**Hand-over after the visit: home trainer for a weak hand**

The customer supplies people recovering from a stroke at home. Their patients have a weak, stiff left hand and need hundreds of repetitions a day without a therapist. They want a powered glove for that hand, a small table unit that drives it, and a cordless second glove for the healthy right hand, whose opening and closing leads the weak one. The set must also run by itself.

What they asked for:

- Fingers go from flat to a fist, 190 degrees over knuckle and middle joint together; the thumb 130.
- A stiff finger resists closing with 2 N at its tip, and opening with 1 N. The glove must overcome both.
- The fastest closing stroke takes about 5 seconds.
- A helper can switch off any single digit.
- When the set is stopped or loses power, the hand is let go.
- Fits fingers up to 70 mm round, thumbs up to 76 mm and wrists of 160 to 185 mm.
- At most 250 g on the hand and 800 g for the set.
- Table unit within 150 x 130 mm and 65 mm high, unplugged, and usable 900 mm from the hand.
- Two hours on a charge. They already stock 5 V adapters with a 5.5 x 2.1 mm barrel plug; the second glove charges by USB-C.
- Indoor use. The table unit will be knocked off low tables, so allow for a 500 mm drop.

Volume is 30,000 sets a year. This is a cheap product and price decides the order.

The maker moulds plastic household goods and has a sewing room. Its machines can only stitch work that lies open and flat under the needle. The tooling budget is tight, so digits should share tools wherever they can.

## Design

**What a stiff finger asks for**

I start at the fingertip. With links of 17 mm and five bends to a finger, the pad lies 81 mm ahead of the first bend. Closing against 2 N therefore takes 2 x 81 = 162 N mm there, and opening against 1 N takes 81 N mm. The thumb has four bends and a lever of 64 mm, so it needs 128 N mm.

Motors with tendons are the first candidate. At 13 mm above the bend a tendon pulls 12.5 N and travels 13 x 3.3 rad = 43 mm. It only pulls, so five digits need ten tendons, either with motors on the hand or with ten sheathed cables to the table. Air needs one hose, and it gives way when a hand cramps. I choose air.

A flat inflated bladder could close the hand, but it can't pull it open. A return spring for opening would take its 81 N mm out of every closing stroke. A bellows on the back of each digit does both jobs: pressure lengthens it and curls the digit, vacuum shortens it and opens the hand.

The bellows is 18 mm over the folds and 11.4 mm at their roots, which gives an effective diameter of 14.25 mm and 159 mm². Its axis lies 12.8 mm above the bend. At 100 kPa each bend gets 159 x 0.1 x 12.8 = 204 N mm. A 15 mm bellows with folds of the same depth would have 99 mm² and give 127 N mm, too little for a finger. The fingers lie about 23 mm apart at the knuckles, so 18 mm still fits.

Opening is tighter. Vacuum of 60 kPa gives 122 N mm. A group of folds has 0.30 N/mm. At flat it is squeezed 6.5 mm, 4.2 because it is blown longer than its link and 2.3 as the strip beneath it closes up, which costs 0.30 x 6.5 x 12.8 = 25 N mm. That leaves 97. The wall material decides this: plain LDPE is about fifteen times as stiff, and the vacuum couldn't bring the hand flat at all. So the bellows is blown in a rubbery relative of LDPE, an ethylene-octene elastomer of 75 Shore A and 14 MPa, with a 0.45 mm wall. The firmer grade of 22 MPa would take 39 N mm and leave 83, which is only 0.9 N at the very end of the glove's finger, 91 mm out. In the bending part the bellows is blown 21.2 mm long for each 17 mm link, so an idle digit rests half curled and the folds work both ways from there.

**Letting the glove grow over the knuckles**

The back of a finger gets longer as it closes. The joints lie about 11 mm under the cloth, so 190 degrees asks for 11 x 3.3 = 36 mm. A plain plastic strip under the bellows would hold the finger straight. I make the strip in polypropylene, with a stiff seat at each link, and slot the webs between seats from alternate edges into three leaves, 0.8 mm wide and 1.5 mm thick. A seat between two webs is tacked to the cloth along one line only, so the 2 mm neoprene between them can stretch. The cloth is the spring, and it carries the bellows' thrust of 159 x 0.11 = 17.5 N.

On the back of the hand nothing should bend. There the strip becomes a channel with two rails, which takes the thrust's moment of 17.5 x 12.8 = 224 N mm. Stress is highest in the narrower tail that is welded into the inlet seat, at about 12 MPa. Polypropylene yields near 30, but its life under that load, stroke after stroke, isn't shown.

Acetal clips hold the bellows' necks. Each clip's legs spring inwards past the seat's lips, with 0.5 mm of overlap a side. End blocks snap in the same way over the welded end fittings.

At 30,000 sets there are 150,000 bellows and 810,000 clips a year, so the plastics are injection moulded, the bellows are blow moulded and the cloth is cut on steel-rule dies. Index, middle and ring share one bellows mould and one strip mould; thumb and little finger have their own. One clip and one end block serve all five digits. A digit's parts are made straight, and the unequal lengths of strip and bellows do the curling.

**One hose, five taps**

Electric valves for each digit would be convenient. The pump (1.2 A), two reversing valves (0.27 A each) and a vent valve (0.11 A) already draw 1.85 A. Five more of the 0.11 A kind need five more drivers, and with four digits shut off they bring the draw to 2.29 A, so a 4.4 Ah battery lasts 1.9 hours. Quarter-turn hand valves draw nothing. Two-port ones would keep the air of a digit that is shut off under pressure, and its finger would stay held. So I take three-port ones: as the lever shuts off the supply, it opens the digit to the room through a 1 mm hole. Placed on the table unit they would need five long hoses, so they sit at the wrist, fed by an ABS manifold: four in a row 18 mm apart, and the thumb's behind the thumb. The branches are 6 x 4 mm silicone tube, bent no tighter than R 13, because this tube folds at R 11.5.

A bought diaphragm pump gives +150 and −60 kPa and 5 L/min. A relief valve holds 100 to 110 kPa however many digits are shut off. Two three-port valves swap pressure and suction. The vent valve stands open with no current, so a stop or a dead battery empties the line.

The hose ends in a glass-filled nylon plug held by an O-ring. Air pushes it out with only 13.9 mm² x 0.11 = 1.5 N, so the ring's friction of about 10 N is enough and a healthy hand can pull it.

**The box on the table**

Two 18650 cells lie across the rear, with the pump and valves in front. The pump hangs in an EPDM sleeve to keep its shake out of the ABS shell. The control board hangs under a smoked polycarbonate panel with five touch keys and the display. Plugs are keyed so that the charging lead and the battery fit nowhere else. The four loads share one plug type, so assembly must mark those leads.

For the healthy hand I weigh bend sensors in each finger against one switch in the palm. The switch is far cheaper, and a radio sender at 20 mA runs 12 hours on a 250 mAh cell. The price is that the weak hand follows open and closed only, not single fingers.

**Sewing first, air last**

The flat-bed machines set the order. Backs, wrist tab and strap are sewn, then the strips and the manifold are tacked down while the glove still lies open. Only then are the pockets closed. The bellows get their end fittings at the bench and are snapped on after all the sewing, so a leaking one can be changed without unpicking a seam. The table unit opens with four screws under its stuck-on feet, and the battery comes out from under a screwed clamp.

**Against the hand-over note**

The changes asked for below aren't yet in the model that follows. They hold up its release: stretchier digit backs, stops at the battery's ends and a clamp that bear a fall, and the second glove's sewing order and charging parts.

- Fist of 190 degrees, thumb 130: missed with a hand inside. The empty glove has the range. With folds of 22 MPa I estimate that a worn finger stops near 160 degrees, and near 140 against 2 N, because cloth and folds stiffen as they stretch. The softer folds are stretched 9.2 mm there and pull 0.17 x 9.2 = 1.6 N less, a tenth of the thrust, which doesn't make up the missing 30 degrees. At the same 32 degrees a bend the worn thumb would stop near 128, and lower against 2 N; its own stop must be worked out. The digits' backs need a stretchier cloth, to be chosen on a worn finger: too soft a one lets the bellows push the pocket off the fingertip. Today's bears 0.3 MPa at 60 % stretch, or 22 x 2 x 0.3 = 13 N against a thrust of 17.5 N, so whether one cloth can do both is open.
- 2 N closing: missed over the full stroke. At flat there are 204 N mm against 182 at the very end of the glove's finger, 91 mm out, but a worn finger stops near 140 degrees against this load. Stretchier backs will help; if the finger still stops short, the customer must be asked whether a smaller angle will do.
- 1 N opening: not shown. I get 97 / 81 = 1.2 N at the pad and 97 / 91 = 1.1 N at the end of the tip. A stiffer hand won't come quite flat. At the tip's end 1 N takes 57 of the pump's 60 kPa, so the pull at the fingertip is to be tested, and the bellows' life at 110 kPa. If the pull is short, the pump must be a stronger one.
- Stroke of 5 s: to be tested. The pump moves 5,000 / 60 = 83 ml of free air a second, and less as the pressure rises. A fist takes up to 5 x 30 x 2 = 300 ml, or 3.6 s at the full rate, so the time must first be worked out from the pump's curve.
- Single digits off: met. Two neighbouring levers can't both turn the full 90 degrees, because they are 25 mm long and 18 mm apart, but a valve is shut from 45 degrees on.
- Hand let go: met. Digits with open valves empty through the vent valve. One that is shut off empties through its own hand valve, whose hole to the room is clear at 62 degrees. Beside a lever that stands at 90 the next one stops at 56, with its hole about two thirds open. A finger holds about 30 ml, which leaves even then in under a second.
- Fit: finger pockets are 63 mm round and the thumb's 69, so the largest digits stretch them by up to 11 %. The wrist band covers about 150 to 205 mm. Met.
- Mass: about 195 g on the hand and 700 g for the set. Met as estimates, to be weighed.
- Table unit: 137 mm over the charging socket, 116 deep, 55 high. Met.
- Distance: the hose is cut to 1,015 mm, 997 of it free of the barbs, against 900. Met.
- Two hours: 4.4 / 1.85 = 2.4 h at full load. Met on rated capacity.
- Chargers: the barrel socket is there. Met. The second glove has its USB-C opening; the connector and charging circuit on its board aren't in the model yet, and must be added and tested.
- Indoor use: met; no rain reaches the slotted floor.
- 500 mm drop: missed at the battery's ends. In front of the battery two gusseted ribs would bear an estimated 49 MPa, which is about all ABS has. A battery that breaks loose can burn, so three share its load, at 49 x 2 / 3 = 33 MPa. The ribs at its two ends are plain and far weaker: they must get gussets too, for which the charging lead's loop has to make room, and the stress be worked out for a fall on any side, clamp and pump bosses included, before the test.
- Led by the healthy hand, or running by itself: the switch is drawn, and radio and controller are in the wiring notes; the software must still be written before the working modes are tested.
- Flat stitching: the powered glove's tacks and pocket seams can be sewn flat. The second glove misses: its palm is closed on its back before cuff binding, pad and thumb go on. They must be sewn to the open palm first.
- Shared tools: met, as listed above. Volume: cavities and cycle times are still to be worked out.
- Price: not costed. It decides the order, so parts, tools and sewing must be costed before release.

Samples must also settle the life of the slotted webs and welded tails, and the clips' hold against a knock from the side.

design.py (build123d, millimetres) builds the pieces and their assembly, and ends with product, the parts list, where each made piece names the folder of its shop programs. Its other words: bodies: what moves as one, the first standing still; joins: how the copies of a body hold; joints: a tree, each at 0 in the pose drawn; holds_by: the pair that keeps a setting, or hand, or load; lifted: off the floor for this move; stops: copies that meet at the end of a range; followers: pushed along until they touch; cables: drawn only; order: each copy with the way it comes from, and how far; show: about six seconds of the product at work; beside: lies by the product; flexes: a piece that bends as the hinge; slings: cloth or cord fast to two bodies; limbs: a latch, tab or flap that bends as part of its piece; yearly: how many are made in a year; spec: the ratings, loads, sizes and flows of such a product; drives: what moves each axis; tools: tool points with their payload. Part 1 of 3:

FILE: design.py
"""Pneumatic hand rehabilitation set: powered left glove, table pump unit and mirror glove."""

import math
from functools import cache
from itertools import accumulate

from build123d import *


SHUT_OFF = 4  # lean of the edges of a window or notch, along which the halves of a mould shut on each other

# ---- Digits. A link's frame lies on the cloth under a clip: y towards the fingertip, z towards the bellows.
# A digit has one bellows, one blue strip, one back and one pocket. Each is made straight and in one piece: whole_bellows, whole_strip, whole_back, whole_pocket.
# In the assembly they are curled, and drawn in lengths, one to a link, so that they bend with the links; there is no seam or joint between two lengths
CLOTH = 2  # wetsuit neoprene faced with stretch jersey: 0.3 MPa at 60 %
TRIM = 0.1  # a length is drawn this much short of the next, and made up to it
LINING = 1.5  # finger pockets, strap and mirror glove
LINK = 17  # seat to seat where a digit bends
CURL = 19  # bend of one fold group at rest
STRAIGHT_LINK = 23  # seat to seat on the back of the hand
FINGER_RANGE, THUMB_RANGE = 190, 130  # flat to fist
AIR = 13  # bellows axis over the cloth
BELLOWS_D, FOLD_ROOT_D, FOLDS = 18, 11.4, 4
BELLOWS_WALL = 0.45  # in an elastomer of 75 Shore A a group gives 0.30 N/mm
NECK_D, NECK_L = 10, 7.5  # necks are held and sealed on their outside, which the mould forms
NECK_WALL = 1.35  # as blown; nothing fits in a neck, and it is drawn with the wall of the folds
CLIP_W, CLIP_L, CLIP_TOP, CLIP_CHAMFER, CLIP_LEG = 15.6, 7.2, 21.4, 2.2, 2.4
DIMPLE_PITCH, DIMPLE_R, DIMPLE_DEEP = 6, 2, 0.3  # two on the top of a clip, and two on each side
CATCH, CATCH_TOP, THROAT = 0.6, 3.4, 0.4  # barbs of clips and blocks, whose legs spring in to pass a seat's lips
LIP_REACH, LIP_PLAY = 1.3, 0.1  # of a lip from its seat's wall, and between it and a leg
LIP_UNDER, SEAT_PLAY, SEAT_DRAFT = CATCH_TOP + 0.15, 0.3, 0.6
SEAT_W, SEAT_INNER, SEAT_H, SEAT_FLOOR, SEAT_WALL, SEAT_SILL = 21, CLIP_W + 2 * (LIP_REACH + LIP_PLAY), 5.2, 1, 1.2, 3
SILL_W, BLOCK_LIP_L = 12, 6.5
FOOT_GATE_X, STUB_HOLE_D = 7.1, 2.4  # clips and blocks are gated under a foot, and a seat's floor is open there for the stub
# A digit lengthens as it closes over the wearer's knuckles, by 6 to 7 mm a link. Its cloth is the spring, and carries the bellows' thrust, 17 N at most.
# So a seat is tacked along one line only, and the web to the next is slotted from alternate edges into three leaves, which open with the cloth and butt under vacuum
WEB_W, WEB_T, LEAVES, LEAF_T, LEAF_TURN, LEAF_R = 20.8, 1.5, 3, 0.8, 1, 1.3  # in a fist the leaves are strained by 1.4 % at their turns
PIVOT_Z = 0.2  # an empty digit bends about the foot of its webs
THRUST_ARM = AIR - PIVOT_Z  # of the bellows about a hinge
TACK_D, TACK_PITCH = 1.2, 8  # holes for the bar tacks that hold the strip on the cloth
# From the inlet block to the knuckle the strip and the inlet seat are one channel, which bears the thrust's moment of 0.22 N m
RAIL_W, RAIL_H, HAUNCH_L = 2.6, 4.4, 3
TAIL_W, TAIL_H, TAIL_PLAY, TAIL_PEG_D, TAIL_PEG_YS = 18.4, SEAT_H - SEAT_WALL, 0.1, 2.5, (-15.4, -11)  # the inlet seat's lap is welded on this tail
HEEL_W, HEEL_L = 16, 4
BLOCK_L, BLOCK_TOP, BLOCK_WALL, BLOCK_DRAFT, BLOCK_RAIL = 16, 21.4, 2.4, 0.5, 5.6  # roof, walls and rails are a closed frame
BLOCK_GAP = 0.25  # between a block and the first fold
STEM_D, COLLAR_D, COLLAR_T, NIPPLE_D = 7, 9.5, 1.1, 12
TIP_BLOCK_Y = BLOCK_L / 2 - NECK_L / 2 + BLOCK_GAP
INLET_BLOCK_Y = NECK_L / 2 - STRAIGHT_LINK - BLOCK_GAP - BLOCK_L / 2
FINGER_W, KNUCKLE_W, THUMB_PANEL_W, TIP_L = 22, 25, 24, 14.5
POCKET_DEEP, THUMB_POCKET_DEEP, POCKET_R = 18, 21, FINGER_W / 2  # 63 and 69 mm round inside; they stretch to fingers of 70 and thumbs of 76
ALLOWANCE = 4  # round a pocket and its back, so that their seam is sewn clear of the strip; it folds down between the fingers, and is drawn as its stitches alone
SLIT_L, SLIT_W = 13, 3  # across a finger's pocket, under the middle joint

# ---- Silicone tubes: 6 x 4 on the glove, 5 x 3 in the pump unit
TUBE_D, TUBE_BORE = 6, 4
BARB_D, BARB_NECK, BARB_L, BARB_BORE = 5, 4.5, 6, 2.3  # for 6 x 4 tube, which they stretch by a quarter
HOSE_BARB_L = 9  # where a tube can be tugged
PIPE_D, PIPE_BORE = 5, 3
NOZZLE_D, NOZZLE_L, NOZZLE_BORE = 3.6, 6, 1.8  # for 5 x 3 tube
COIL_AT, COIL_R, COIL_PITCH, COIL_TURNS = (-176, -30), 22, 6.2, 6  # the hose lies coiled under the palm

# ---- Back of the hand. Its frame lies on the cloth behind the middle knuckle: y towards the fingers.
HAND = Pos(-164, 21, 72) * Rot(9, -5, 0)
CUFF_Y, BAND_Y, SEAM_Y, FLAP_DEEP = -118, -88, -17, 44
KNUCKLE_LEFT, KNUCKLE_RIGHT = -38.5, 46
LITTLE_SIDE = Pos(-36, 0, 0) * Rot(0, -6, 0)
OUTER_SIDE = Pos(-56.5, -60, 0) * Rot(0, 0, 9) * Rot(0, -100, 0)
THUMB = Pos(57, -50, -31.5) * Rot(0, 0, -14) * Rot(9, 25, 0)  # turned out a little, so that it closes alongside the index
THUMB_SIDE = THUMB * Pos(-THUMB_PANEL_W / 2, 0, 0) * Rot(0, 45, 0)
SIDE_RADII = [20, 6, 15, 13, 8]  # round the wrist, from the back over the little finger's side
BAND_SEAM_X, BAND_GAP, BAND_SLANT = -8, 20, 24  # as drawn the band is let right out; its ends are cut aslant, so that it closes on a wrist with both edges
TAB_L, TAB_W, TAB_AT = 80, 25, (-168, -70)  # sewn to one end; it draws the band in to 150 mm
# digit: frame of the last seat on the hand, straight fold groups, bending fold groups, range
DIGITS = {
    "thumb": (THUMB, 1, 4, THUMB_RANGE),
    "index": (Pos(20.7, -13.5, 0) * Rot(0, 0, -7.5), 2, 5, FINGER_RANGE),
    "middle": (Pos(-2, -2, 0) * Rot(0, 0, -4.5), 2, 5, FINGER_RANGE),
    "ring": (Pos(-25.5, -9, 0) * Rot(0, 0, -2.5), 2, 5, FINGER_RANGE),
    "little": (LITTLE_SIDE * Pos(-18.2, -22, 0) * Rot(0, 0, 0.5), 1, 5, FINGER_RANGE),
}
STRAP = Pos(42.2, -18, 0) * Rot(0, 0, -9)
STRAP_W, STRAP_L = 23, 70
STRAP_PLEAT, STRAP_FOLD = 26, 1.5  # the rest of its 135 mm, which reach across the palm, lies pleated underneath
STRAP_HIGH = 3 * LINING + 4 * STRAP_FOLD
STRAP_SEAM = [(-11, -3), (-7, 0), (-3, -2), (1, -5), (5, -3), (8, -1)]
PATCH_W, PATCH_L, PATCH_R, PATCH_Y = 15, 26, 4, -49
THREAD_D, STITCH_IN, HEM_W = 0.6, 1.2, 3  # rows of stitches, their distance from an edge, and the hem at the mouth of the palm pad
ZIGZAG_W, ZIGZAG_STEP, WELT_D = 3, 2, 2.6  # the butt seam behind the knuckles; rolled seams and bound edges

# ---- Manifold and hand valves. The frame lies on the cloth under the row of valves.
MANIFOLD = Pos(-19, -102.5, 0) * Rot(0, 0, -2)
VALVE_PITCH, VALVE_Z = 18, 12
VALVE_D, VALVE_TOP, VALVE_FOOT, VALVE_REACH, VALVE_RIM_D, VALVE_RIM_T = 9.6, 6.3, 5, 11.5, 11, 1
PLUG_D, PLUG_FOOT, SPINDLE_D, SPINDLE_FLAT = 6, 3.8, 5, 1.8
ROOM_HOLE_D, ROOM_HOLE_TURN, SIDE_BORE_D, SIDE_BORE_TURN = 1, 165, 1.8, 10  # a digit that is shut off empties through the plug's side bore and a hole in the body
LEVER_L, LEVER_W, LEVER_T = 25, 4.2, 3
THUMB_VALVE = Pos(46, -115.5, -27.5) * Rot(0, 0, -15) * Rot(0, 80, 0)
THUMB_LOOP = [(3, -168, 9), (21, -178, -1), (42, -169, -16), (45, -156, -23)]
HOSE_LOOP = [(-36, -158, 8), (-31, -162, -1), (-27, -159, -12), (-13, -146, -39)]
GALLERY_W, GALLERY_L, GALLERY_R, GALLERY_Y, MANIFOLD_WALL, LINK_TUBE_L = 64, 11, 2.5, -25, 1.5, 13
ROOF_R = 1.5 * MANIFOLD_WALL  # round the gallery's roof; half a wall inside, where the pressure bends it
BASE_T, BASE_FRONT, BASE_FRONT_R = 2, 11, 9  # the base reaches forward under the valves, over the wrist band
STITCH_D, STITCH_PITCH, STITCH_YS = 1.5, 4, (8, -7)  # the rear tacks lie 8 mm inside the cuff's edge; a tug of 10 N on the hose puts about as much on each
COVER_W, COVER_FRONT, COVER_REAR, COVER_LOW, COVER_TOP, COVER_WALL = 68, -5.8, -36, 6.5, 18.1, 1.2
COVER_FRONT_R, COVER_REAR_R, NOTCH_R = 3, 9, TUBE_D / 2 + 0.2
PLUG_FLANGE_D, PLUG_FLANGE_T, PLUG_WAIST_D, PLUG_GRIP_L = 13, 2, 7, 8  # one flange stops on the unit's wall, and the fingers pull behind the other
PLUG_NOSE_D, PLUG_NOSE_L, PLUG_BORE = 4.2, 9.5, 1.6  # bears 45 N across the barb's tip; the socket's O-ring grips it with about 10 N, against 1.5 N of blow-out

# ---- Pump unit, about the origin
UNIT_W, UNIT_D, UNIT_R, UNIT_TOP, UNIT_BOTTOM, UNIT_SEAM = 135, 116, 32, 55, 2, 26
UNIT_DRAFT, TOP_R, BOTTOM_R = 2, 4.5, 7
WALL, LIP_T, LIP_H, RIB, RIB_DRAFT, PLAY = 2.4, 1.1, 2.5, 1.5, 0.5, 0.2
FLOOR = UNIT_BOTTOM + WALL
TONGUE_W, TONGUE_LOW, AIR_HOLE_D = 62, 20, 4.4
PANEL_W, PANEL_D, PANEL_R, PANEL_T, MARK_DEEP = 119, 100, 24, 1.5, 0.35
DECK_TOP = UNIT_TOP - PANEL_T
DECK = DECK_TOP - 1.8
LUG_W, LUG_T, LUG_H = 8, 1.2, 1.5  # under the panel's rear edge: it carries the gate's stub below the rim, and lets the panel in one way round only
STUB_ROOM = 1  # in front of a gate, whose stub stands up to 0.5 proud
KEY_PITCH, KEY_Y, KEY_D, POWER_KEY_D = 18, -27, 12, 14
KEYS = [(KEY_PITCH * k, KEY_Y) for k in range(-2, 3)]
DIGIT_XS, DIGIT_Y, DIGIT_W, DIGIT_H, STROKE = (-18.8, -6.6, 6.6, 18.8), 18.5, 7, 11, 1.5
BAR_Y, BAR_R, BAR_STEP, BAR_MARK_L, LEVELS = -8.5, 58, 5.8, 4.6, 9
CHARGE_AT, CHARGE_PITCH, MODE_PITCH, MODE_Y, RUN_X, MARK_L = (18, 30.5), 3, 12.8, 4, 33, 3.6
WINDOW_AT, WINDOW_W, WINDOW_D, MASK_T = (5, 11), 64, 47, 1.2
TUNNEL_WALL, TUNNEL_DRAFT, TUNNEL_ROOT_R, TUNNEL_CORNER_R, COLON_WEB_H = 1.15, 1, 0.6, 0.8, 9.2
MASK_GATE, GATE_NOTCH_W = (WINDOW_AT[0] - WINDOW_W / 2, WINDOW_AT[1]), 6
MASK_PEGS, PEG_D = [(-24, 4), (33, -4)], 2
BOARD_TOP, BOARD_T, BOARD_W, BOARD_D, BOARD_Y, BOARD_R = 46, 1.6, 88, 83, 1.5, 8
BOARD_SCREWS = [(x * s, y) for x, y in ((27, -36), (24, 39)) for s in (-1, 1)]
SPRING_D, SPRING_WIRE, SPRING_FREE, SPRING_LEG, SPRING_HOLE_D = 10, 0.4, 11, 3, 0.7
SPRING_LEGS = [(x, y - (SPRING_D - SPRING_WIRE) / 2) for x, y in KEYS]
LEAD_SOCKETS = {"charge": (40, 22), "battery": (-39, 24), "pump": (-39, 9), "valve A": (40, 12.5), "valve B": (40, 31.5), "vent": (-39, 34.5)}
# Plugs: pitch; depth, wall and height of the socket; height of the plug over the socket's floor
XH, PH, LEAD_FLOOR = (2.5, 5.8, 0.8, 7, 7.5), (2, 4.5, 0.5, 6, 6.2), 1.8  # JST XH and JST PH
# Series and ways. The four loads share one pin-out; the charge lead and the battery each have a plug that mates with no other socket
LEAD_KINDS = {name: (XH, 2) for name in LEAD_SOCKETS} | {"battery": (XH, 3), "charge": (PH, 2)}
CASE_SCREWS, WELL_D, WELL_TOP = [(49 * s, 36.5 * t) for s in (-1, 1) for t in (-1, 1)], 7, 40
FOOT_D, FOOT_H = 12, 3
SCREW_D, SCREW_L, PILOT_D, PILOT_DEEP, CLEAR_D, BOSS_D, BOSS_CORE_D = 2.9, 9.5, 2.3, 8.5, 3.2, 6.4, 3.4
SMALL_SCREW_D, SMALL_SCREW_L, SMALL_PILOT_D, SMALL_CLEAR_D, SMALL_BOSS_D = 2.2, 6.5, 1.7, 2.4, 4.8
PUMP_AT, PUMP_D, PUMP_L, MOTOR_D, MOTOR_L, PUMP_PORTS = (-4, -14, 21), 27, 25, 24.4, 31, 10  # 370 size
SLEEVE_L, SLEEVE_T, SLEEVE_GRIP, EAR_SPAN, EAR_W, EAR_T = 18, 2.4, 0.8, 41, 10, 2.4
SLEEVE_X = PUMP_AT[0] - PUMP_L - SLEEVE_L / 2  # against the head, which puts the ears at the pump's centre of mass
EAR_BOSS_D, EAR_COLLAR_D, EAR_COLLAR_H = 7, 4.8, 2  # the washer stops on the collar and squeezes the ear by 17 %
SOLENOID_X, SOLENOID_Z, SOLENOID_PITCH, SOLENOID_W, SOLENOID_L, SOLENOID_HEAD = 31, PUMP_AT[2], 15.2, 15, 20, 8
RELIEF_X, RELIEF_Z, RELIEF_REACH, RELIEF_D, RELIEF_L = 4, 31, 10, 8, 15
VENT_VALVE_W, VENT_VALVE_H, VENT_VALVE_L, VENT_PIPE_L = 10, 12, 20, 14
VALVE_CLAMP_X, VALVE_CLAMP_SPAN, CLAMP_W, CLAMP_T = 39.5, 40, 9, 2
FOAM_W, FOAM_L, FOAM_T, FOAM_FITTED, PACK_FOAM_X = 8, 21, 2, 1.4, 27  # under the clamps, squeezed by 30 %
CELL_D, PACK_L, PACK_Y, PACK_CLAMP_SPAN, PACK_CLAMP_W = 18.6, 68, 34.5, 77, 22  # two 18650 cells
PACK_RIB_XS, PACK_GUSSET_L, PACK_GUSSET_PITCH = (-16, 0, 16), 12, 8  # two gussets brace each rib in front of the battery, which stops it when the unit is dropped
SOCKET_Y, SOCKET_D, SOCKET_L, SOCKET_NECK_D, SOCKET_NECK_L = -55.5, 9, 4.4, 6.4, 7.6
SOCKET_ARM_Y, SOCKET_ARM = 8.5, 4.5  # its side barbs lead to the suction valve and the vent valve
SUCTION_BEND = [(28.5, -41.5, 21.5), (20.5, -47, 24)]
ORING_BORE, ORING_CORD, GLAND_D, GLAND_L = 3.5, 1.5, 6.4, 1.8  # the hose plug squeezes the ring by 26 %
GUSSET_L = 9  # behind the socket's cradle: 17 MPa when the plug is pushed with 50 N
VENT_X, VENT_PITCH, VENTS, VENT_L, VENT_W = -14, 4.5, 17, 22, 2  # in the floor
JACK_Y, JACK_Z, JACK_D = 15, 16, 8

# ---- Mirror glove. Its frame lies on the back panel at the cuff: x towards the fingers.
MIRROR = Pos(-63, -124, LINING) * Rot(0, 0, 5.5)
MIRROR_L = 153
# x, thumb edge, little finger edge, height of the palm
PALM_ROWS = [(-10, -40, 43, 8), (15, -46, 43, 10), (40, -52, 41, 12), (65, -57, 36, 13), (90, -62, 31, 13.5), (115, -68, 28, 13.5), (140, -73, 30, 13.5), (165, -73, 30, 13.5)]
GUSSETS, GUSSET_W, GUSSET_SLANT = [(130, 7, -6), (130, -20.5, -6), (133, -46.5, -2)], 1.2, 10  # x, y, heading
PAD_X, PAD_Y = (80, 122), (-55, 24)
BINDING_W, BINDING_T = 5, 1
THUMB_HOLE_AT, THUMB_HOLE, THUMB_Z = (52, -37), (13, 9), 14
THUMB_PLAN, THUMB_END, THUMB_H = [(23, -52), (59, -67), (105, -60), (105, -34), (50, -23), (25, -35)], 97, 11
THUMB_SEAM, THUMB_SEAM_R = Pos(56, -46, THUMB_H + 0.5) * Rot(0, 0, -9.5), 1.2
SENDER = Pos(102.5, -17.5, LINING + 0.2) * Rot(0, 0, 90)  # under the palm pad
SENDER_L, SENDER_W, SENDER_H, SENDER_R, BED_CHAMFER = 60, 26, 8.4, 3, 2.6
SENDER_WALL, SENDER_FLOOR, SENDER_LID = 1.2, 1.8, 2  # 150 N on the lid close 1.2 of the 1.5 mm over the cell
USB_PLUG_W, USB_PLUG_H, USB_AXIS = 13, 7, 1.6  # room for the overmould of a USB-C plug, 12.35 x 6.5
SENDER_BOARD_X, SENDER_BOARD_Z, SENDER_BOARD, SENDER_BOARD_T = 17.3, 2.4, (22.6, 23), 0.8
SENDER_PEGS, SENDER_PEG_D, CELL_PADS = [(8, 8.5), (8, -8.5)], 1.5, [(-9.5, 5), (-9.5, -5)]
SENDER_KEY_X, KEY_GAP, TONGUE_L, TONGUE_WIDE = 9.5, 0.3, 20, 8
KEY_CAP_L, KEY_CAP_W, KEY_CAP_H = 10.6, 7.6, 1.2  # the cap still stands proud of the lid when the switch has made
KEY_STOP_GAP = 1.5  # under the tongue's tip: the plunger could go 1 mm, and the switch makes at 0.5
SWITCH_H, SWITCH_BODY_H, SWITCH_TRAVEL, BUTTON_D = 2.5, 1.8, 0.2, 2.2  # PTS810
LID_HOOKS, HOOK_W, HOOK_L, HOOK_T, HOOK_BARB, HOOK_CATCH = (-16, 20), 6, 3.2, 1, 0.4, 1.95
POUCH_X, POUCH_L, POUCH_W, POUCH_T = -28.3, 32, 20, 5  # 502030 cell
TAPE_L, TAPE_W, TAPE_T, TAPE_IN = 25, 15, 0.1, 1.5  # holds the cell on the case's floor, clear of the lid and with no load on its leads
POUCH_Z = SENDER_FLOOR + TAPE_T

UP = (Align.CENTER, Align.CENTER, Align.MIN)
DOWN = (Align.CENTER, Align.CENTER, Align.MAX)


def tan(degrees):
    return math.tan(math.radians(degrees))


def turned(profile):
    """A round solid about Y from (radius, y) corners."""
    with BuildPart() as solid:
        with BuildSketch():
            Polygon(*profile, align=None)
        revolve(axis=Axis.Y)
    return solid.part


def barb(y, way, neck=BARB_NECK, crest=BARB_D, length=BARB_L):
    """Corners of a hose barb from its root at y to its tip."""
    return [(neck / 2, y), (neck / 2, y + way * length / 2), (crest / 2, y + way * length / 2), (neck / 2 - 0.05, y + way * length)]


def post(d, low, high, draft=RIB_DRAFT):
    """A boss of diameter d at high, which widens towards low."""
    with BuildPart() as boss:
        with BuildSketch(Plane.XY.offset(low)):
            Circle(d / 2 + abs(high - low) * tan(draft))
        extrude(amount=high - low, taper=draft)
    return boss.part


def rib(width, depth, low, high):
    """A drafted rib, width by depth at low."""
    with BuildPart() as wall:
        with BuildSketch(Plane.XY.offset(low)):
            Rectangle(width, depth)
        extrude(amount=high - low, taper=RIB_DRAFT)
    return wall.part


# ======== Frames of the links ========
PIVOT = Pos(0, LINK / 2, PIVOT_Z)
NEXT_LINK = PIVOT * Rot(-CURL, 0, 0) * Pos(0, LINK / 2, -PIVOT_Z)
BEND_R = (LINK - NECK_L) / 2 / tan(CURL / 2) + THRUST_ARM  # of the folds at rest
FREE_LINK = NECK_L + BEND_R * math.radians(CURL)  # neck to neck as blown: longer than the strip, which curls the digit
ON_AXIS = Pos(0, 0, AIR)
NIPPLE_L = BLOCK_GAP + BLOCK_L + 0.1 + COLLAR_T  # mouth to the root of its barb


def links(digit):
    """A digit's seats in the hand's frame, from the wrist to the tip."""
    last, straight, bending, _ = DIGITS[digit]
    frames = [last * Pos(0, -STRAIGHT_LINK * k, 0) for k in reversed(range(straight))]
    for _ in range(bending):
        frames.append(frames[-1] * NEXT_LINK)
    return frames


def inlet(digit):
    """The mouth of a digit's inlet nipple, at the level of the cloth."""
    return links(digit)[0] * Pos(0, NECK_L / 2 - STRAIGHT_LINK, 0)


def valve(digit):
    if digit == "thumb":
        return THUMB_VALVE
    return MANIFOLD * Pos(VALVE_PITCH * (2.5 - list(DIGITS).index(digit)), 0, VALVE_Z)


# ======== Bellows, clips and seats ========
def fold_rings(across, inside):
    """The circles that a fold group's skin, or the room in it, runs through. across(part) is the place at that part of its length."""
    wall = BELLOWS_WALL * inside
    lift = wall * 0.9 * (across is curled_group)  # on the inside of a bend the folds are narrow, and their room ends sooner
    root, crest = FOLD_ROOT_D / 2 - wall, BELLOWS_D / 2 - 1.5 * wall - lift
    fold = [(0.16, root, 0), (0.5, crest, lift), (0.84, root, 0)] if inside else [(0.06, root, 0), (0.41, crest, 0), (0.59, crest, 0), (0.94, root, 0)]
    rings = [(across((k + part) / FOLDS) * Pos(0, 0, up), r) for k in range(FOLDS) for part, r, up in fold]
    return [(across(0), NECK_D / 2 - wall), *rings, (across(1), NECK_D / 2 - wall)]


def folded(groups, inside=False, past=0):
    """The skin of a row of fold groups, or the room in it, from the middle of the last neck to that of the first; past lengthens both."""
    rings = [ring for across in groups for ring in fold_rings(across, inside)]
    (last, neck), (first, _) = rings[0], rings[-1]
    rings = [(last * Pos(0, NECK_L / 2 + past, 0), neck), *rings, (first * Pos(0, -NECK_L / 2 - past, 0), neck)]
    return Solid.make_loft([Wire.make_circle(r, Plane(place * Rot(-90, 0, 0))) for place, r in rings], ruled=True)


def straight_group(y, pitch):
    """A fold group behind the neck at y."""
    return lambda part: Pos(0, y - NECK_L / 2 - (pitch - NECK_L) * part, 0)


def curled_group(part):
    return Pos(0, -NECK_L / 2, -BEND_R) * Rot(CURL * part, 0, 0) * Pos(0, 0, BEND_R)


def whole_bellows(digit, past=0):
    """The skin of a digit's bellows as it is blown, with its first clipped neck about the origin."""
    _, straight, bending, _ = DIGITS[digit]
    pitches = [STRAIGHT_LINK] * straight + [FREE_LINK] * bending
    return folded([straight_group(y - STRAIGHT_LINK, pitch) for y, pitch in zip(accumulate(pitches), pitches)][::-1], past=past)


def curled_skin(inside=False):
    """The skin of a curled length, or the room in it. A lip inside its slanting rear neck lets both ends be trimmed square"""
    wall, end = BELLOWS_WALL * inside, curled_group(1) * Pos(0, -NECK_L / 2, 0) * Rot(90, 0, 0)
    with BuildPart() as skin:
        add(folded([curled_group], inside, past=4))
        split(bisect_by=Plane(end).offset(-wall), keep=Keep.BOTTOM)
        with Locations(end * Pos(0, 0, -1)):
            Cylinder(NECK_D / 2 - 1.4 * BELLOWS_WALL - wall, 6.5, align=UP)
    return skin.part


def make_bellows():
    rear = (curled_group(1) * Pos(0, -NECK_L / 2, NECK_D / 2)).position.Y
    with BuildPart() as length:
        add(curled_skin())
        add(curled_skin(inside=True), mode=Mode.SUBTRACT)
        Box(2 * BELLOWS_D, TRIM - rear, 2 * BELLOWS_D, align=(Align.CENTER, Align.MAX, Align.CENTER), mode=Mode.INTERSECT)
    return length.part


def make_root_bellows():
    group = [straight_group(0, STRAIGHT_LINK)]
    with BuildPart() as length:
        add(folded(group))
        add(folded(group, inside=True, past=1), mode=Mode.SUBTRACT)
    return length.part


def catch_profile(side):
    """The barb on the foot of a clip or block, seen along Y."""
    x = CLIP_W / 2
    return [(side * u, z) for u, z in ((x - 0.6, SEAT_FLOOR), (x - 0.1, SEAT_FLOOR), (x + CATCH, CATCH_TOP - 0.5), (x + CATCH, CATCH_TOP), (x - 0.6, CATCH_TOP))][::side]


def keyhole(d, foot):
    """A round seat on the air axis that opens downwards through a narrower throat."""
    throat, waist = d / 2 - THROAT, AIR - math.sqrt(THROAT * d)
    with BuildSketch() as opening:
        with Locations((0, AIR)):
            Circle(d / 2)
        Polygon((throat, AIR), (-throat, AIR), (-throat, waist - 0.6), (-foot, waist - 3), (-foot, 0), (foot, 0), (foot, waist - 3), (throat, waist - 0.6), align=None)
    return opening.sketch


def make_clip():
    with BuildPart() as clip:
        with BuildSketch(Plane.XZ) as face:
            with Locations((0, SEAT_FLOOR)):
                Rectangle(CLIP_W, CLIP_TOP - SEAT_FLOOR, align=(Align.CENTER, Align.MIN))
            chamfer(face.vertices().group_by(Axis.Y)[-1], CLIP_CHAMFER)
            for side in (-1, 1):
                Polygon(*catch_profile(side), align=None)
            add(keyhole(NECK_D, CLIP_W / 2 - CLIP_LEG), mode=Mode.SUBTRACT)
        extrude(amount=CLIP_L / 2, both=True, taper=0.5)
        with Locations(*[(side * DIMPLE_PITCH / 2, 0, CLIP_TOP + DIMPLE_R - DIMPLE_DEEP) for side in (-1, 1)]):
            Sphere(DIMPLE_R, mode=Mode.SUBTRACT)
        with Locations(*[(side * (CLIP_W / 2 + DIMPLE_R - DIMPLE_DEEP), 0, AIR + up * DIMPLE_PITCH / 2) for side in (-1, 1) for up in (-1, 1)]):
            Sphere(DIMPLE_R, rotation=(0, 0, 90), mode=Mode.SUBTRACT)
    return clip.part


def block_holes():
    """The keyholes of an end block: the wide one faces the folds, at +Y."""
    with BuildPart() as holes:
        for d, way in ((NIPPLE_D, -1), (STEM_D, 1)):
            with BuildSketch(Plane.XZ.offset(way * (BLOCK_L / 2 - BLOCK_WALL - 0.5))):
                add(keyhole(d, max(d / 2 + 0.1, CLIP_W / 2 - CLIP_LEG)))
            extrude(amount=way * BLOCK_L)
    return holes.part


def block_room():
    """The room between an end block's walls and rails."""
    with BuildPart() as room:
        with BuildSketch():
            Rectangle(NIPPLE_D + 0.2, BLOCK_L - 2 * BLOCK_WALL)
        extrude(amount=BLOCK_TOP - BLOCK_WALL, taper=BLOCK_DRAFT)
    return room.part


def block_window(side):
    """The opening in one side of an end block, over its rail."""
    with BuildPart() as window:
        with BuildSketch(Plane.YZ.offset(side * (NIPPLE_D / 2 - 0.3))):
            with Locations((0, BLOCK_RAIL)):
                RectangleRounded(BLOCK_L - 2 * BLOCK_WALL - 0.6, BLOCK_TOP - BLOCK_WALL - BLOCK_RAIL - 0.3, 0.8, align=(Align.CENTER, Align.MIN))
        extrude(amount=side * BLOCK_L)
    return window.part


def make_end_block():
    with BuildPart() as block:
        with BuildSketch(Plane.XY.offset(SEAT_FLOOR)):
            Rectangle(CLIP_W, BLOCK_L)
        extrude(amount=BLOCK_TOP - SEAT_FLOOR, taper=BLOCK_DRAFT)
        fillet(block.edges().group_by(Axis.Z)[-1].filter_by(Axis.X), 0.8)
        with BuildSketch(Plane.XZ):
            for side in (-1, 1):
                Polygon(*catch_profile(side), align=None)
        extrude(amount=BLOCK_L / 2, both=True)
        add([block_room(), block_window(1), block_window(-1)], mode=Mode.SUBTRACT)
        add(block_holes(), mode=Mode.SUBTRACT)
    return block.part


def lip_windows(lips):
    """The rooms under a seat's lips; lips are (y, length). Their sides lean further where they open into the pocket than where they lie in its walls."""
    inner, outer = SEAT_INNER / 2 - LIP_REACH - 0.3, SEAT_INNER / 2 + 0.05
    with BuildPart() as rooms:
        for y, length in lips:
            for z in (0, LIP_UNDER):
                walled, free = ((LIP_UNDER - z) * tan(lean) for lean in (SEAT_DRAFT, SHUT_OFF))
                rear, front = y - length / 2 - (free if y > 0 else walled), y + length / 2 + (free if y < 0 else walled)
                with BuildSketch(Plane.XY.offset(z)):
                    Polygon((inner - free, rear), (outer + walled, rear), (outer + walled, front), (inner - free, front), align=None)
            loft(ruled=True)
        mirror(about=Plane.YZ)
    return rooms.part


def tray(length, lips):
    """A seat for a foot of that length."""
    with BuildPart() as seat:
        with BuildSketch():
            RectangleRounded(SEAT_W, length + SEAT_PLAY + 2 * SEAT_WALL, 1)
        extrude(amount=SEAT_H, taper=SEAT_DRAFT)
        for low, width, long in ((SEAT_FLOOR, SEAT_INNER, length + SEAT_PLAY), (SEAT_SILL, SILL_W, 2 * length)):  # the pocket, and the sills that the folds pass over
            with BuildSketch(Plane.XY.offset(low)):
                Rectangle(width, long)
            extrude(amount=SEAT_H, taper=-SEAT_DRAFT, mode=Mode.SUBTRACT)
        for y, long in lips:
            with BuildSketch(Plane.XZ.offset(-y)):
                for side in (-1, 1):
                    lip = [(-0.2, LIP_UNDER), (-0.2, SEAT_H), (0.3, SEAT_H), (LIP_REACH, SEAT_H - 0.9), (LIP_REACH, LIP_UNDER)]
                    Polygon(*[(side * (SEAT_INNER / 2 - x), z) for x, z in lip][::side], align=None)
            extrude(amount=long / 2, both=True)
        add(lip_windows(lips), mode=Mode.SUBTRACT)
        with Locations(*[(side * FOOT_GATE_X, y) for y, _ in lips for side in (-1, 1)]):
            Cylinder(STUB_HOLE_D / 2, SEAT_FLOOR, align=UP, mode=Mode.SUBTRACT)
    return seat.part


SEAT_LIPS = [(0, CLIP_L + 2 * SEAT_PLAY)]  # the lips run into the end walls, and carry the rails through a seat
BLOCK_LIPS = [(side * ((BLOCK_L - BLOCK_LIP_L) / 2 + SEAT_PLAY), BLOCK_LIP_L) for side in (-1, 1)]
SEAT_END, BLOCK_SEAT_END = ((length + SEAT_PLAY) / 2 + SEAT_WALL for length in (CLIP_L, BLOCK_L))
TAIL_PEGS = [(0, y) for y in TAIL_PEG_YS]
TAIL_END = INLET_BLOCK_Y + BLOCK_SEAT_END + SEAT_PLAY
SLOT_W = (LINK - 2 * SEAT_END - LEAVES * LEAF_T) / (LEAVES + 1)
WEB_CUT = (LINK + SLOT_W + LEAF_T) / 2  # where two lengths of a strip meet, ahead of a seat


def tack_holes(*ys):
    with BuildPart() as holes:
        with Locations(*[(side * TACK_PITCH / 2, y) for y in ys for side in (-1, 1)]):
            Cylinder(TACK_D / 2, SEAT_SILL, align=UP)
    return holes.part


@cache
def whole_web():
    """The slotted web from a seat to the next."""
    with BuildPart() as web:
        with BuildSketch() as plan:
            with Locations((0, LINK / 2)):
                Rectangle(WEB_W, LINK - 2 * SEAT_END + 2)
            for k in range(LEAVES + 1):
                with Locations(((-1) ** k * (WEB_W / 2 + LEAF_TURN), LINK / 2 + (k - LEAVES / 2) * (SLOT_W + LEAF_T))):
                    SlotOverall(2 * WEB_W, SLOT_W, mode=Mode.SUBTRACT)
            fillet(plan.vertices().filter_by(lambda v: abs(v.X) > WEB_W / 2 - 0.1 and SEAT_END + 0.1 < v.Y < LINK - SEAT_END - 0.1), LEAF_R)
        extrude(amount=WEB_T)
    return web.part


def web_length(way):
    """A seat's share of the web ahead (1) or behind (-1)."""
    with BuildPart() as web:
        with Locations((0, 0 if way > 0 else -LINK)):
            add(split(whole_web(), Plane((0, WEB_CUT - way * TRIM, 0), z_dir=(0, -way, 0)), mode=Mode.PRIVATE))
    return web.part


def make_seat():
    with BuildPart() as seat:
        add([tray(CLIP_L, SEAT_LIPS), web_length(1), web_length(-1)])
        add(tack_holes(0), mode=Mode.SUBTRACT)
    return seat.part


def make_tip_seat():
    with BuildPart() as seat:
        add(web_length(-1))
        with Locations((0, TIP_BLOCK_Y)):
            add(tray(BLOCK_L, BLOCK_LIPS))
            add(tack_holes(-TIP_BLOCK_Y, 0, TIP_BLOCK_Y), mode=Mode.SUBTRACT)
    return seat.part


def channel(*stations):
    """A floor between two drafted rails, along Y through stations of (y, width, height, rail, floor)."""
    with BuildPart() as bar:
        for y, width, high, rail, floor in stations:
            outer, inner = width / 2, width / 2 - rail
            half = [(outer, 0), (outer - high * tan(SEAT_DRAFT), high), (inner + (high - floor) * tan(SEAT_DRAFT), high), (inner, floor)]
            with BuildSketch(Plane.XZ.offset(-y)):
                Polygon(*half, *[(-x, z) for x, z in half[::-1]], align=None)
        loft(ruled=True)
    return bar.part


def root_strip(seats):
    """The strip on the back of the hand, with its last seat at the origin. Its rails rise to the seats' end walls in haunches."""
    seat_ys = [-STRAIGHT_LINK * k for k in range(seats)]
    end_wall = [(y, SEAT_W, SEAT_H, (SEAT_W - SILL_W) / 2, SEAT_SILL) for y in (SEAT_END - 1.1, SEAT_END)]
    half_span = [*end_wall, (SEAT_END + HAUNCH_L, SEAT_W, RAIL_H, RAIL_W, SEAT_FLOOR)]
    span = channel(*half_span, *[(STRAIGHT_LINK - y, *size) for y, *size in half_span[::-1]])
    tail = channel(*[(-y, *size) for y, *size in end_wall], *[(y, TAIL_W, TAIL_H, RAIL_W, SEAT_FLOOR) for y in (-SEAT_END - HAUNCH_L, TAIL_END)])
    seat = tray(CLIP_L, SEAT_LIPS)
    with BuildPart() as strip:
        add(web_length(1))
        for y in seat_ys:
            with Locations((0, y)):
                add([seat, span] if y else seat)
        with Locations((0, seat_ys[-1])):
            add(tail)
            with Locations(*TAIL_PEGS):
                Cone(TAIL_PEG_D / 2, TAIL_PEG_D / 2 - 0.05, SEAT_FLOOR + SEAT_WALL, align=UP)
        add(tack_holes(*seat_ys, *[y + STRAIGHT_LINK / 2 for y in seat_ys[1:]]), mode=Mode.SUBTRACT)
    return strip.part


def make_root_strip():
    return root_strip(2)


def make_short_root_strip():
    return root_strip(1)


def whole_strip(digit):
    """A digit's strip as it is moulded, flat, with the last seat of the hand at the origin."""
    _, straight, bending, _ = DIGITS[digit]
    seat = make_seat()
    with BuildPart() as strip:
        add(root_strip(straight))
        with Locations(*[(0, LINK * k) for k in range(1, bending)]):
            add(seat)
        with Locations((0, LINK * bending)):
            add(make_tip_seat())
        with Locations(*[(0, LINK * k) for k in range(bending)]):
            add(whole_web())
    return strip.part


LAP_END = -INLET_BLOCK_Y - SEAT_END - HAUNCH_L - TAIL_PLAY
LAP_FACE = Plane(Pos(0, LAP_END) * Rot(SHUT_OFF - 90, 0, 0))  # the lap's open end leans back


def lap_room():
    """The room under an inlet seat's lap, which takes the strip's tail."""
    return channel(*[(y, TAIL_W + 2 * TAIL_PLAY, TAIL_H, RAIL_W + 2 * TAIL_PLAY, SEAT_FLOOR) for y in (BLOCK_SEAT_END, LAP_END)])


def make_inlet_seat():
    with BuildPart() as seat:
        add(tray(BLOCK_L, BLOCK_LIPS))
        add(channel(*[(y, SEAT_W, SEAT_H, (SEAT_W - TAIL_W) / 2 + RAIL_W + SEAT_WALL, SEAT_FLOOR + SEAT_WALL) for y in (BLOCK_SEAT_END - 1.1, LAP_END)]))
        add(lap_room(), mode=Mode.SUBTRACT)
        split(bisect_by=LAP_FACE, keep=Keep.BOTTOM)
        with Locations(*[(x, y - INLET_BLOCK_Y) for x, y in TAIL_PEGS]):
            Cylinder(TAIL_PEG_D / 2 + TAIL_PLAY, SEAT_H, align=UP, mode=Mode.SUBTRACT)
        with Locations((0, 1 - BLOCK_SEAT_END)):  # stitched down at both ends, it doesn't tip
            Box(HEEL_W, HEEL_L + 1, SEAT_FLOOR, align=(Align.CENTER, Align.MAX, Align.MIN))
        add(tack_holes(BLOCK_L / 4, -BLOCK_SEAT_END - HEEL_L / 2), mode=Mode.SUBTRACT)
    return seat.part


def collars(wall_y, way):
    """Corners of the stem with a collar on each side of a block's wall, which begins at wall_y."""
    near, far = wall_y - way * 0.3, wall_y + way * (BLOCK_WALL + 0.1)
    draft = way * 0.05
    inner = [(STEM_D / 2, near - way * COLLAR_T), (COLLAR_D / 2, near - way * COLLAR_T + draft), (COLLAR_D / 2, near - draft), (STEM_D / 2, near)]
    return inner + [(STEM_D / 2, far), (COLLAR_D / 2, far + draft), (COLLAR_D / 2, far + way * COLLAR_T - 2 * draft)]


def end_cup():
    """Outer and inner corners of the cup that is welded over an end neck, and of the stem that a block holds."""
    deep = NECK_L / 2
    outside = [(NIPPLE_D / 2, 0), (NIPPLE_D / 2, -deep - 1), (STEM_D / 2, -deep - 3.5), *collars(BLOCK_WALL - BLOCK_L - BLOCK_GAP, -1)]
    return outside, [(2, -deep - 2.6), (NECK_D / 2 - BELLOWS_WALL, -deep), (NECK_D / 2, -deep), (NECK_D / 2, -0.4), (NECK_D / 2 + 0.3, 0)]


def make_inlet_nipple():
    outside, inside = end_cup()
    return turned([*outside, *barb(-NIPPLE_L, -1), (BARB_BORE / 2, -NIPPLE_L - BARB_L), (BARB_BORE / 2, -NIPPLE_L), *inside])


def make_tip_plug():
    outside, inside = end_cup()
    return turned([*outside, (0, -NIPPLE_L), (0, 1.4 - NIPPLE_L), (1.8, 1.4 - NIPPLE_L), *inside])


# ======== Cloth of the powered glove ========
THUMB_HEEL_Y = INLET_BLOCK_Y - BLOCK_SEAT_END - HEEL_L


def flat_cloth(sketch, thickness=CLOTH):
    with BuildPart() as cloth:
        extrude(sketch, amount=-thickness)
    return cloth.part


def make_finger_back():
    with BuildSketch() as cut:
        Rectangle(FINGER_W, LINK)
    return flat_cloth(cut.sketch)


def make_thumb_panel():
    with BuildSketch() as cut:
        with Locations((0, LINK / 2)):
            Rectangle(THUMB_PANEL_W, LINK / 2 - THUMB_HEEL_Y, align=(Align.CENTER, Align.MAX))
        fillet(cut.vertices().group_by(Axis.Y)[0].sort_by(Axis.X)[-1], 3)
    return flat_cloth(cut.sketch)


def make_knuckle_back():
    with BuildSketch() as cut:
        with Locations(((KNUCKLE_W - FINGER_W) / 2, 0)):  # wider towards the gap between the ring and little fingers
            Rectangle(KNUCKLE_W, LINK)
    return flat_cloth(cut.sketch)


def make_tip_back():
    with BuildSketch() as cut:
        with Locations((0, TIP_L - POCKET_R)):
            Rectangle(FINGER_W, LINK / 2 + TIP_L - POCKET_R, align=(Align.CENTER, Align.MAX))
            Circle(POCKET_R, arc_size=180, align=None)
    return flat_cloth(cut.sketch)


def round_ended(half, behind):
    """A pattern that is round at the fingertip, and begins so far behind the last link."""
    with BuildSketch() as pattern:
        with Locations((0, TIP_L - POCKET_R)):
            Circle(half)
            Rectangle(2 * half, TIP_L - POCKET_R + behind, align=(Align.CENTER, Align.MAX))
    return pattern.sketch


def whole_back(digit):
    """A digit's back as it is cut, with its seam allowance."""
    margin = flat_cloth(round_ended(POCKET_R + ALLOWANCE, pocket_size(digit)[1]))
    with BuildPart() as back:
        with Locations((0, LINK * DIGITS[digit][2])):
            add(margin)
        if digit == "thumb":
            add(make_thumb_panel())
        for k, link in enumerate([link for link in BENDING if link[0] == digit], 1):
            length = make_tip_back() if link in TIPS else make_knuckle_back() if link in KNUCKLES else make_finger_back()
            with Locations(Pos(0, LINK * k) * Rot(0, 0, 180 * (digit == "ring" and link in KNUCKLES))):
                add(length)
    return back.part


def fingertip(deep, inset, above=0, behind=LINK):
    """The shape that a pocket is stretched over; it begins so far behind the last link."""
    with BuildSketch(Plane.XZ.offset(POCKET_R - TIP_L)) as half:
        with Locations((0, POCKET_R - deep - CLOTH)):
            Circle(POCKET_R - inset)
            Rectangle(POCKET_R, POCKET_R, align=(Align.MIN, Align.MAX), mode=Mode.INTERSECT)
            Rectangle(POCKET_R - inset, deep - POCKET_R + above, align=(Align.MIN, Align.MIN))
    with BuildPart() as shape:
        extrude(half.sketch, amount=TIP_L - POCKET_R + behind, dir=(0, -1, 0))
        mirror(about=Plane.YZ)
        revolve(half.sketch, Axis((0, TIP_L - POCKET_R, 0), (0, 0, 1)), 180)
    return shape.part


def pocket_size(digit):
    """Depth of a digit's pocket, and how far its mouth lies behind the last link of the straight digit."""
    return THUMB_POCKET_DEEP if digit == "thumb" else POCKET_DEEP, LINK * (DIGITS[digit][2] - 1.5)


def whole_pocket(digit):
    """A pocket as it is cut, with its seam allowance: its underside has the full length of the straight digit, and gathers when that curls."""
    deep, behind = pocket_size(digit)
    half = deep - POCKET_R + math.pi / 2 * (POCKET_R - LINING / 2)
    with BuildSketch() as cut:
        add(round_ended(half + ALLOWANCE, behind))
        if digit != "thumb":
            with Locations((0, LINK / 2 - behind)):
                RectangleRounded(SLIT_L, SLIT_W, 0.5, mode=Mode.SUBTRACT)
    return flat_cloth(cut.sketch, LINING)


def pocket_length(deep, slit=False):
    """A length of a curled pocket. The cloth that gathers under each bend is left out"""
    low, long = CLOTH + deep, LINK / 2 - CLOTH * tan(CURL / 2)
    with BuildLine(Plane.XZ.offset(LINK)) as section:
        Line((-POCKET_R, -CLOTH), (-POCKET_R, POCKET_R - low))
        ThreePointArc((-POCKET_R, POCKET_R - low), (0, -low), (POCKET_R, POCKET_R - low))
        Line((POCKET_R, POCKET_R - low), (POCKET_R, -CLOTH))
    with BuildPart() as mitred:
        with BuildSketch(Plane.YZ):
            Trapezoid(2 * long, 1.5 * deep, 90 - CURL / 2, rotation=180, align=(Align.CENTER, Align.MIN))
        extrude(amount=FINGER_W, both=True)
    skin = Shell.extrude(section.wire(), (0, 2 * LINK, 0)).intersect(Pos(0, 0, -CLOTH) * mitred.part)
    with BuildPart() as pocket:
        add(Solid.thicken(Shell([face for part in skin for face in part.faces()]), -LINING))
        if slit:
            with BuildSketch(Plane.XZ):
                with Locations((0, POCKET_R - low)):
                    Triangle(b=FINGER_W, c=FINGER_W, A=math.degrees(SLIT_L / POCKET_R), align=(Align.CENTER, Align.MAX))
            extrude(amount=SLIT_W / 2, both=True, mode=Mode.SUBTRACT)
    return pocket.part


def make_finger_pocket():
    return pocket_length(POCKET_DEEP)


def make_pocket_mouth():
    return pocket_length(POCKET_DEEP, slit=True)

def make_thumb_pocket():
    return pocket_length(THUMB_POCKET_DEEP)


def pocket_end(deep):
    with BuildPart() as pocket:
        add(fingertip(deep, 0))
        add(fingertip(deep, LINING, 1), mode=Mode.SUBTRACT)
        split(bisect_by=Plane.XZ.offset(LINK / 2 - (deep + CLOTH) * tan(CURL / 2)), keep=Keep.BOTTOM)
    return pocket.part


def make_tip_pocket():
    return pocket_end(POCKET_DEEP)


def make_thumb_tip_pocket():
    return pocket_end(THUMB_POCKET_DEEP)


UNDER_WRIST = HAND.inverse() * Pos(0, 0, CLOTH) * Rot(0, 180, 0)  # the band rests on its hook tab


@cache
def panel_skin():
    """The outside of the back panel, as it lies round the hand."""
    sides = [Location(), LITTLE_SIDE, OUTER_SIDE, UNDER_WRIST, THUMB_SIDE]
    with BuildPart() as hand:
        with Locations((0, CUFF_Y - 2, 0)):
            Box(200, 2 - CUFF_Y, 200, align=(Align.CENTER, Align.MIN, Align.CENTER))
        for side in sides:
            split(bisect_by=Plane(side), keep=Keep.BOTTOM)
        for side, following, radius in zip(sides, sides[1:] + sides, SIDE_RADII):
            corner = hand.edges().sort_by(lambda edge: sum(abs(Plane(s).to_local_coords(edge.center()).Z) for s in (side, following)) - edge.length / 1000)[0]
            fillet(corner, radius)
    with BuildPart() as covered:
        with BuildSketch(Plane.YZ) as side_view:
            Polygon((CUFF_Y, 5), (CUFF_Y, -70), (BAND_Y, -70), (BAND_Y, -FLAP_DEEP), (0, -FLAP_DEEP), (0, 5), align=None)
            fillet(side_view.vertices().sort_by_distance((BAND_Y, -FLAP_DEEP))[0], 10)
        extrude(amount=100, both=True)
        with BuildSketch():
            hinge_y = (DIGITS["little"][0] * PIVOT).position.Y
            Polygon((-100, 5), (-100, hinge_y), (KNUCKLE_LEFT, hinge_y), (KNUCKLE_LEFT, SEAM_Y), (100, SEAM_Y), (100, 5), align=None)
        extrude(amount=100, both=True, mode=Mode.SUBTRACT)
        with Locations(THUMB_SIDE * Pos(0, THUMB_HEEL_Y, 0)):
            Box(60, 120, 40, align=(Align.MIN, Align.MIN, Align.CENTER), mode=Mode.SUBTRACT)  # the thumb's panel is sewn to this edge
        with BuildSketch(Plane.XY.offset(-FLAP_DEEP / 2)):  # the band opens under the wrist
            with Locations((BAND_SEAM_X, BAND_Y)):
                Trapezoid(BAND_GAP + 2 * (BAND_Y - CUFF_Y) * tan(BAND_SLANT), BAND_Y - CUFF_Y, 90 - BAND_SLANT, rotation=180, align=(Align.CENTER, Align.MIN))
        extrude(amount=-FLAP_DEEP, mode=Mode.SUBTRACT)
    skin = Shell([face for face in hand.faces() if abs(face.normal_at().Y) < 0.9])
    return Shell([f for s in skin.intersect(covered.part) for f in s.faces()])


def make_back_panel():
    with BuildPart() as panel:
        add(Solid.thicken(panel_skin(), -CLOTH))
    return panel.part


def make_knuckle_panel():
    def edge(digit, left, right):
        return [tuple((DIGITS[digit][0] * Pos(x, LINK / 2, 0)).position)[:2] for x in (right, left)]

    index, middle, ring = edge("index", -11.6, 13), edge("middle", -11, 11), edge("ring", -13, 12)
    with BuildSketch() as cut:
        Polygon((KNUCKLE_LEFT, SEAM_Y), (KNUCKLE_RIGHT, SEAM_Y), (KNUCKLE_RIGHT, SEAM_Y + 4), *index, *middle, *ring, align=None)
    return flat_cloth(cut.sketch)


def make_wrist_tab():
    with BuildSketch() as cut:
        RectangleRounded(TAB_L, TAB_W, 6)
    return flat_cloth(cut.sketch)


def make_strap():
    outer, rise = STRAP_FOLD + LINING, 2 * STRAP_FOLD + LINING
    with BuildPart() as strap:
        with BuildSketch(Plane.YZ):
            for at, inside in (((-STRAP_PLEAT, outer), Align.MIN), ((0, outer + rise), Align.MAX)):
                with BuildSketch(mode=Mode.PRIVATE) as fold:
                    Circle(outer)
                    Circle(STRAP_FOLD, mode=Mode.SUBTRACT)
                    Rectangle(outer, 2 * outer, align=(inside, Align.CENTER), mode=Mode.SUBTRACT)
                with Locations(at):
                    add(fold.sketch)
            with Locations((0, 0), (0, rise)):  # the lowest layer is sewn down at its front end
                Rectangle(STRAP_PLEAT, LINING, align=(Align.MAX, Align.MIN))
        extrude(amount=STRAP_W / 2, both=True)
        with BuildSketch(Plane.XY.offset(STRAP_HIGH)):
            Rectangle(STRAP_W, STRAP_L - STRAP_W / 2, align=(Align.CENTER, Align.MAX))
            with Locations((0, STRAP_W / 2 - STRAP_L)):
                Circle(STRAP_W / 2)
        extrude(amount=-LINING)
    return strap.part


def make_hook_patch():
    with BuildSketch() as cut:
        RectangleRounded(PATCH_W, PATCH_L, PATCH_R)
    return flat_cloth(cut.sketch, LINING)


# ======== Manifold, valves and tubes of the glove ========
VALVE_XS = [VALVE_PITCH * (k - 1.5) for k in range(4)]
REAR_PORT_XS = (-VALVE_PITCH, VALVE_PITCH)  # hose, thumb loop
GALLERY_FRONT, GALLERY_REAR = GALLERY_Y + GALLERY_L / 2, GALLERY_Y - GALLERY_L / 2
GALLERY_TOP = COVER_TOP - COVER_WALL
FRONT_ROOT = BARB_L - VALVE_REACH - LINK_TUBE_L  # of the four front barbs


def gallery_room(inset=MANIFOLD_WALL):
    with BuildPart() as room:
        with BuildSketch(Plane.XY.offset(BASE_T)):
            with Locations((0, GALLERY_Y)):
                RectangleRounded(GALLERY_W - 2 * inset, GALLERY_L - 2 * inset, GALLERY_R - inset)
        extrude(amount=GALLERY_TOP - inset - BASE_T, taper=0.5)
        fillet(room.edges().group_by(Axis.Z)[-1], ROOF_R - inset)
    return room.part


# x of each port, its wall, the root and length of its barb, and the way that it points
PORTS = [(VALVE_XS, GALLERY_FRONT, FRONT_ROOT, BARB_L, 1), (REAR_PORT_XS, GALLERY_REAR, COVER_REAR, HOSE_BARB_L, -1)]


def manifold_bores(past=0):
    """The four front bores and the two rear ones."""
    rows = []
    for xs, wall, root, length, way in PORTS:
        start, tip = wall - way * (MANIFOLD_WALL + 0.5), root + way * length
        end = tip + way * (1 + past)
        bore = turned([(0, start), (BARB_BORE / 2 - 0.18, start), (BARB_BORE / 2, tip), (BARB_BORE / 2, end), (0, end)])
        rows.append([Pos(x, 0, VALVE_Z) * bore for x in xs])
    return rows


def make_manifold():
    with BuildPart() as manifold:
        with BuildSketch(Plane.XY.offset(VALVE_Z)):
            with Locations((0, GALLERY_Y)):
                RectangleRounded(GALLERY_W, GALLERY_L, GALLERY_R)
        plan = manifold.pending_faces[0]
        extrude(plan, amount=GALLERY_TOP - VALVE_Z, taper=0.5)
        extrude(plan, amount=BASE_T - VALVE_Z, taper=0.5)
        fillet(manifold.edges().group_by(Axis.Z)[-1], ROOF_R)
        for xs, wall, root, length, way in PORTS:
            port = turned([(0, wall - way), (TUBE_D / 2, wall - way), (TUBE_D / 2, root), *barb(root, way, length=length), (0, root + way * length)])
            with Locations(*[(x, 0, VALVE_Z) for x in xs]):
                add(port)
        add(gallery_room(), mode=Mode.SUBTRACT)
        for bores in manifold_bores():
            add(bores, mode=Mode.SUBTRACT)
    return manifold.part


def make_manifold_base():
    inner_w, inner_l = GALLERY_W - 2 * MANIFOLD_WALL - 0.2, GALLERY_L - 2 * MANIFOLD_WALL - 0.2
    with BuildPart() as base:
        with BuildSketch() as plan:
            with Locations((0, (BASE_FRONT + GALLERY_REAR) / 2)):
                Rectangle(GALLERY_W, BASE_FRONT - GALLERY_REAR)
            fillet(plan.vertices().group_by(Axis.Y)[-1], BASE_FRONT_R)
            fillet(plan.vertices().group_by(Axis.Y)[0], GALLERY_R)
            with Locations(*[(0, y) for y in STITCH_YS]):  # it is sewn to the wrist band through pairs of holes between the tubes
                with GridLocations(VALVE_PITCH, 0, 3, 1):
                    with GridLocations(STITCH_PITCH, 0, 2, 1):
                        Circle(STITCH_D / 2, mode=Mode.SUBTRACT)
        extrude(amount=BASE_T)
        with BuildSketch(Plane.XY.offset(BASE_T)):  # the tongue that locates the manifold for welding
            with Locations((0, GALLERY_Y)):
                RectangleRounded(inner_w, inner_l, GALLERY_R - MANIFOLD_WALL - 0.1)
                Rectangle(inner_w - 2, inner_l - 2, mode=Mode.SUBTRACT)
        extrude(amount=1)
    return base.part


def cover_body(inset, below=0):
    with BuildPart() as body:
        with BuildSketch(Plane.XY.offset(COVER_LOW - below)) as plan:
            with Locations((0, (COVER_FRONT + COVER_REAR) / 2)):
                Rectangle(COVER_W - 2 * inset, COVER_FRONT - COVER_REAR - 2 * inset)
            fillet(plan.vertices().group_by(Axis.Y)[-1], COVER_FRONT_R - inset)
            fillet(plan.vertices().group_by(Axis.Y)[0], COVER_REAR_R - inset)
        extrude(amount=COVER_TOP - inset - COVER_LOW + below, taper=1)
        fillet(body.edges().group_by(Axis.Z)[-1], 1.6 - inset)
    return body.part


def cover_notches():
    """A round-topped notch over each tube, with leaning flanks."""
    with BuildSketch() as arch:
        with BuildLine():
            crown = CenterArc((0, 0), NOTCH_R, SHUT_OFF, 180 - 2 * SHUT_OFF)
            foot = (crown @ 0).X + ((crown @ 0).Y + VALVE_Z) * tan(SHUT_OFF)
            Polyline(crown @ 1, (-foot, -VALVE_Z), (foot, -VALVE_Z), crown @ 0)
        make_face()
    with BuildPart() as notches:
        for xs, y in ((VALVE_XS, COVER_FRONT), (REAR_PORT_XS, COVER_REAR)):
            with BuildSketch(Plane.XZ.offset(-y)):
                with Locations(*[(x, VALVE_Z) for x in xs]):
                    add(arch.sketch)
            extrude(amount=2 * COVER_WALL, both=True)
    return notches.part


def make_manifold_cover():
    with BuildPart() as cover:
        add(cover_body(0))
        add(cover_body(COVER_WALL, 1), mode=Mode.SUBTRACT)
        add(cover_notches(), mode=Mode.SUBTRACT)
    return cover.part


def make_valve_body():
    tails = barb(VALVE_REACH - BARB_L, 1)
    with BuildPart() as body:
        with Locations((0, 0, VALVE_TOP)):
            Cylinder(VALVE_D / 2, VALVE_TOP + VALVE_FOOT, align=DOWN)
            Cylinder(VALVE_RIM_D / 2, VALVE_RIM_T, align=DOWN)
        add(turned([(0, VALVE_REACH), *tails[::-1], (TUBE_D / 2, tails[0][1]), (TUBE_D / 2, -tails[0][1]), *[(r, -y) for r, y in tails], (0, -VALVE_REACH)]))
        with Locations((0, 0, -PLUG_FOOT)):
            Cylinder(PLUG_D / 2, 2 * VALVE_TOP, align=UP, mode=Mode.SUBTRACT)
        Cylinder(BARB_BORE / 2, 3 * VALVE_REACH, rotation=(90, 0, 0), mode=Mode.SUBTRACT)
        with Locations(Rot(0, 0, ROOM_HOLE_TURN)):  # the plug covers this hole until it has shut off the supply
            Cylinder(ROOM_HOLE_D / 2, VALVE_D, rotation=(0, 90, 0), align=UP, mode=Mode.SUBTRACT)
        with Locations((0, 0, VALVE_TOP)):  # the lever's lug runs a quarter turn in this notch
            Cylinder(VALVE_D, 1.4, arc_size=120, rotation=(0, 0, 75), align=(None, None, Align.MAX), mode=Mode.SUBTRACT)
    return body.part


def make_valve_plug():
    with BuildPart() as plug:
        with Locations((0, 0, VALVE_TOP)):
            Cylinder(PLUG_D / 2, VALVE_TOP + PLUG_FOOT - 0.1, align=DOWN)
            Cylinder(SPINDLE_D / 2, LEVER_T, align=UP)
        with Locations((SPINDLE_FLAT, 0, VALVE_TOP)):
            Box(PLUG_D, PLUG_D, LEVER_T / 2, align=(Align.MIN, Align.CENTER, Align.MIN), mode=Mode.SUBTRACT)
        Cylinder(BARB_BORE / 2, VALVE_D, rotation=(90, 0, 0), mode=Mode.SUBTRACT)
        with Locations(Rot(0, 0, SIDE_BORE_TURN)):  # meets the digit's port as the main bore leaves it
            Cylinder(SIDE_BORE_D / 2, VALVE_D, rotation=(0, 90, 0), align=UP, mode=Mode.SUBTRACT)
    return plug.part
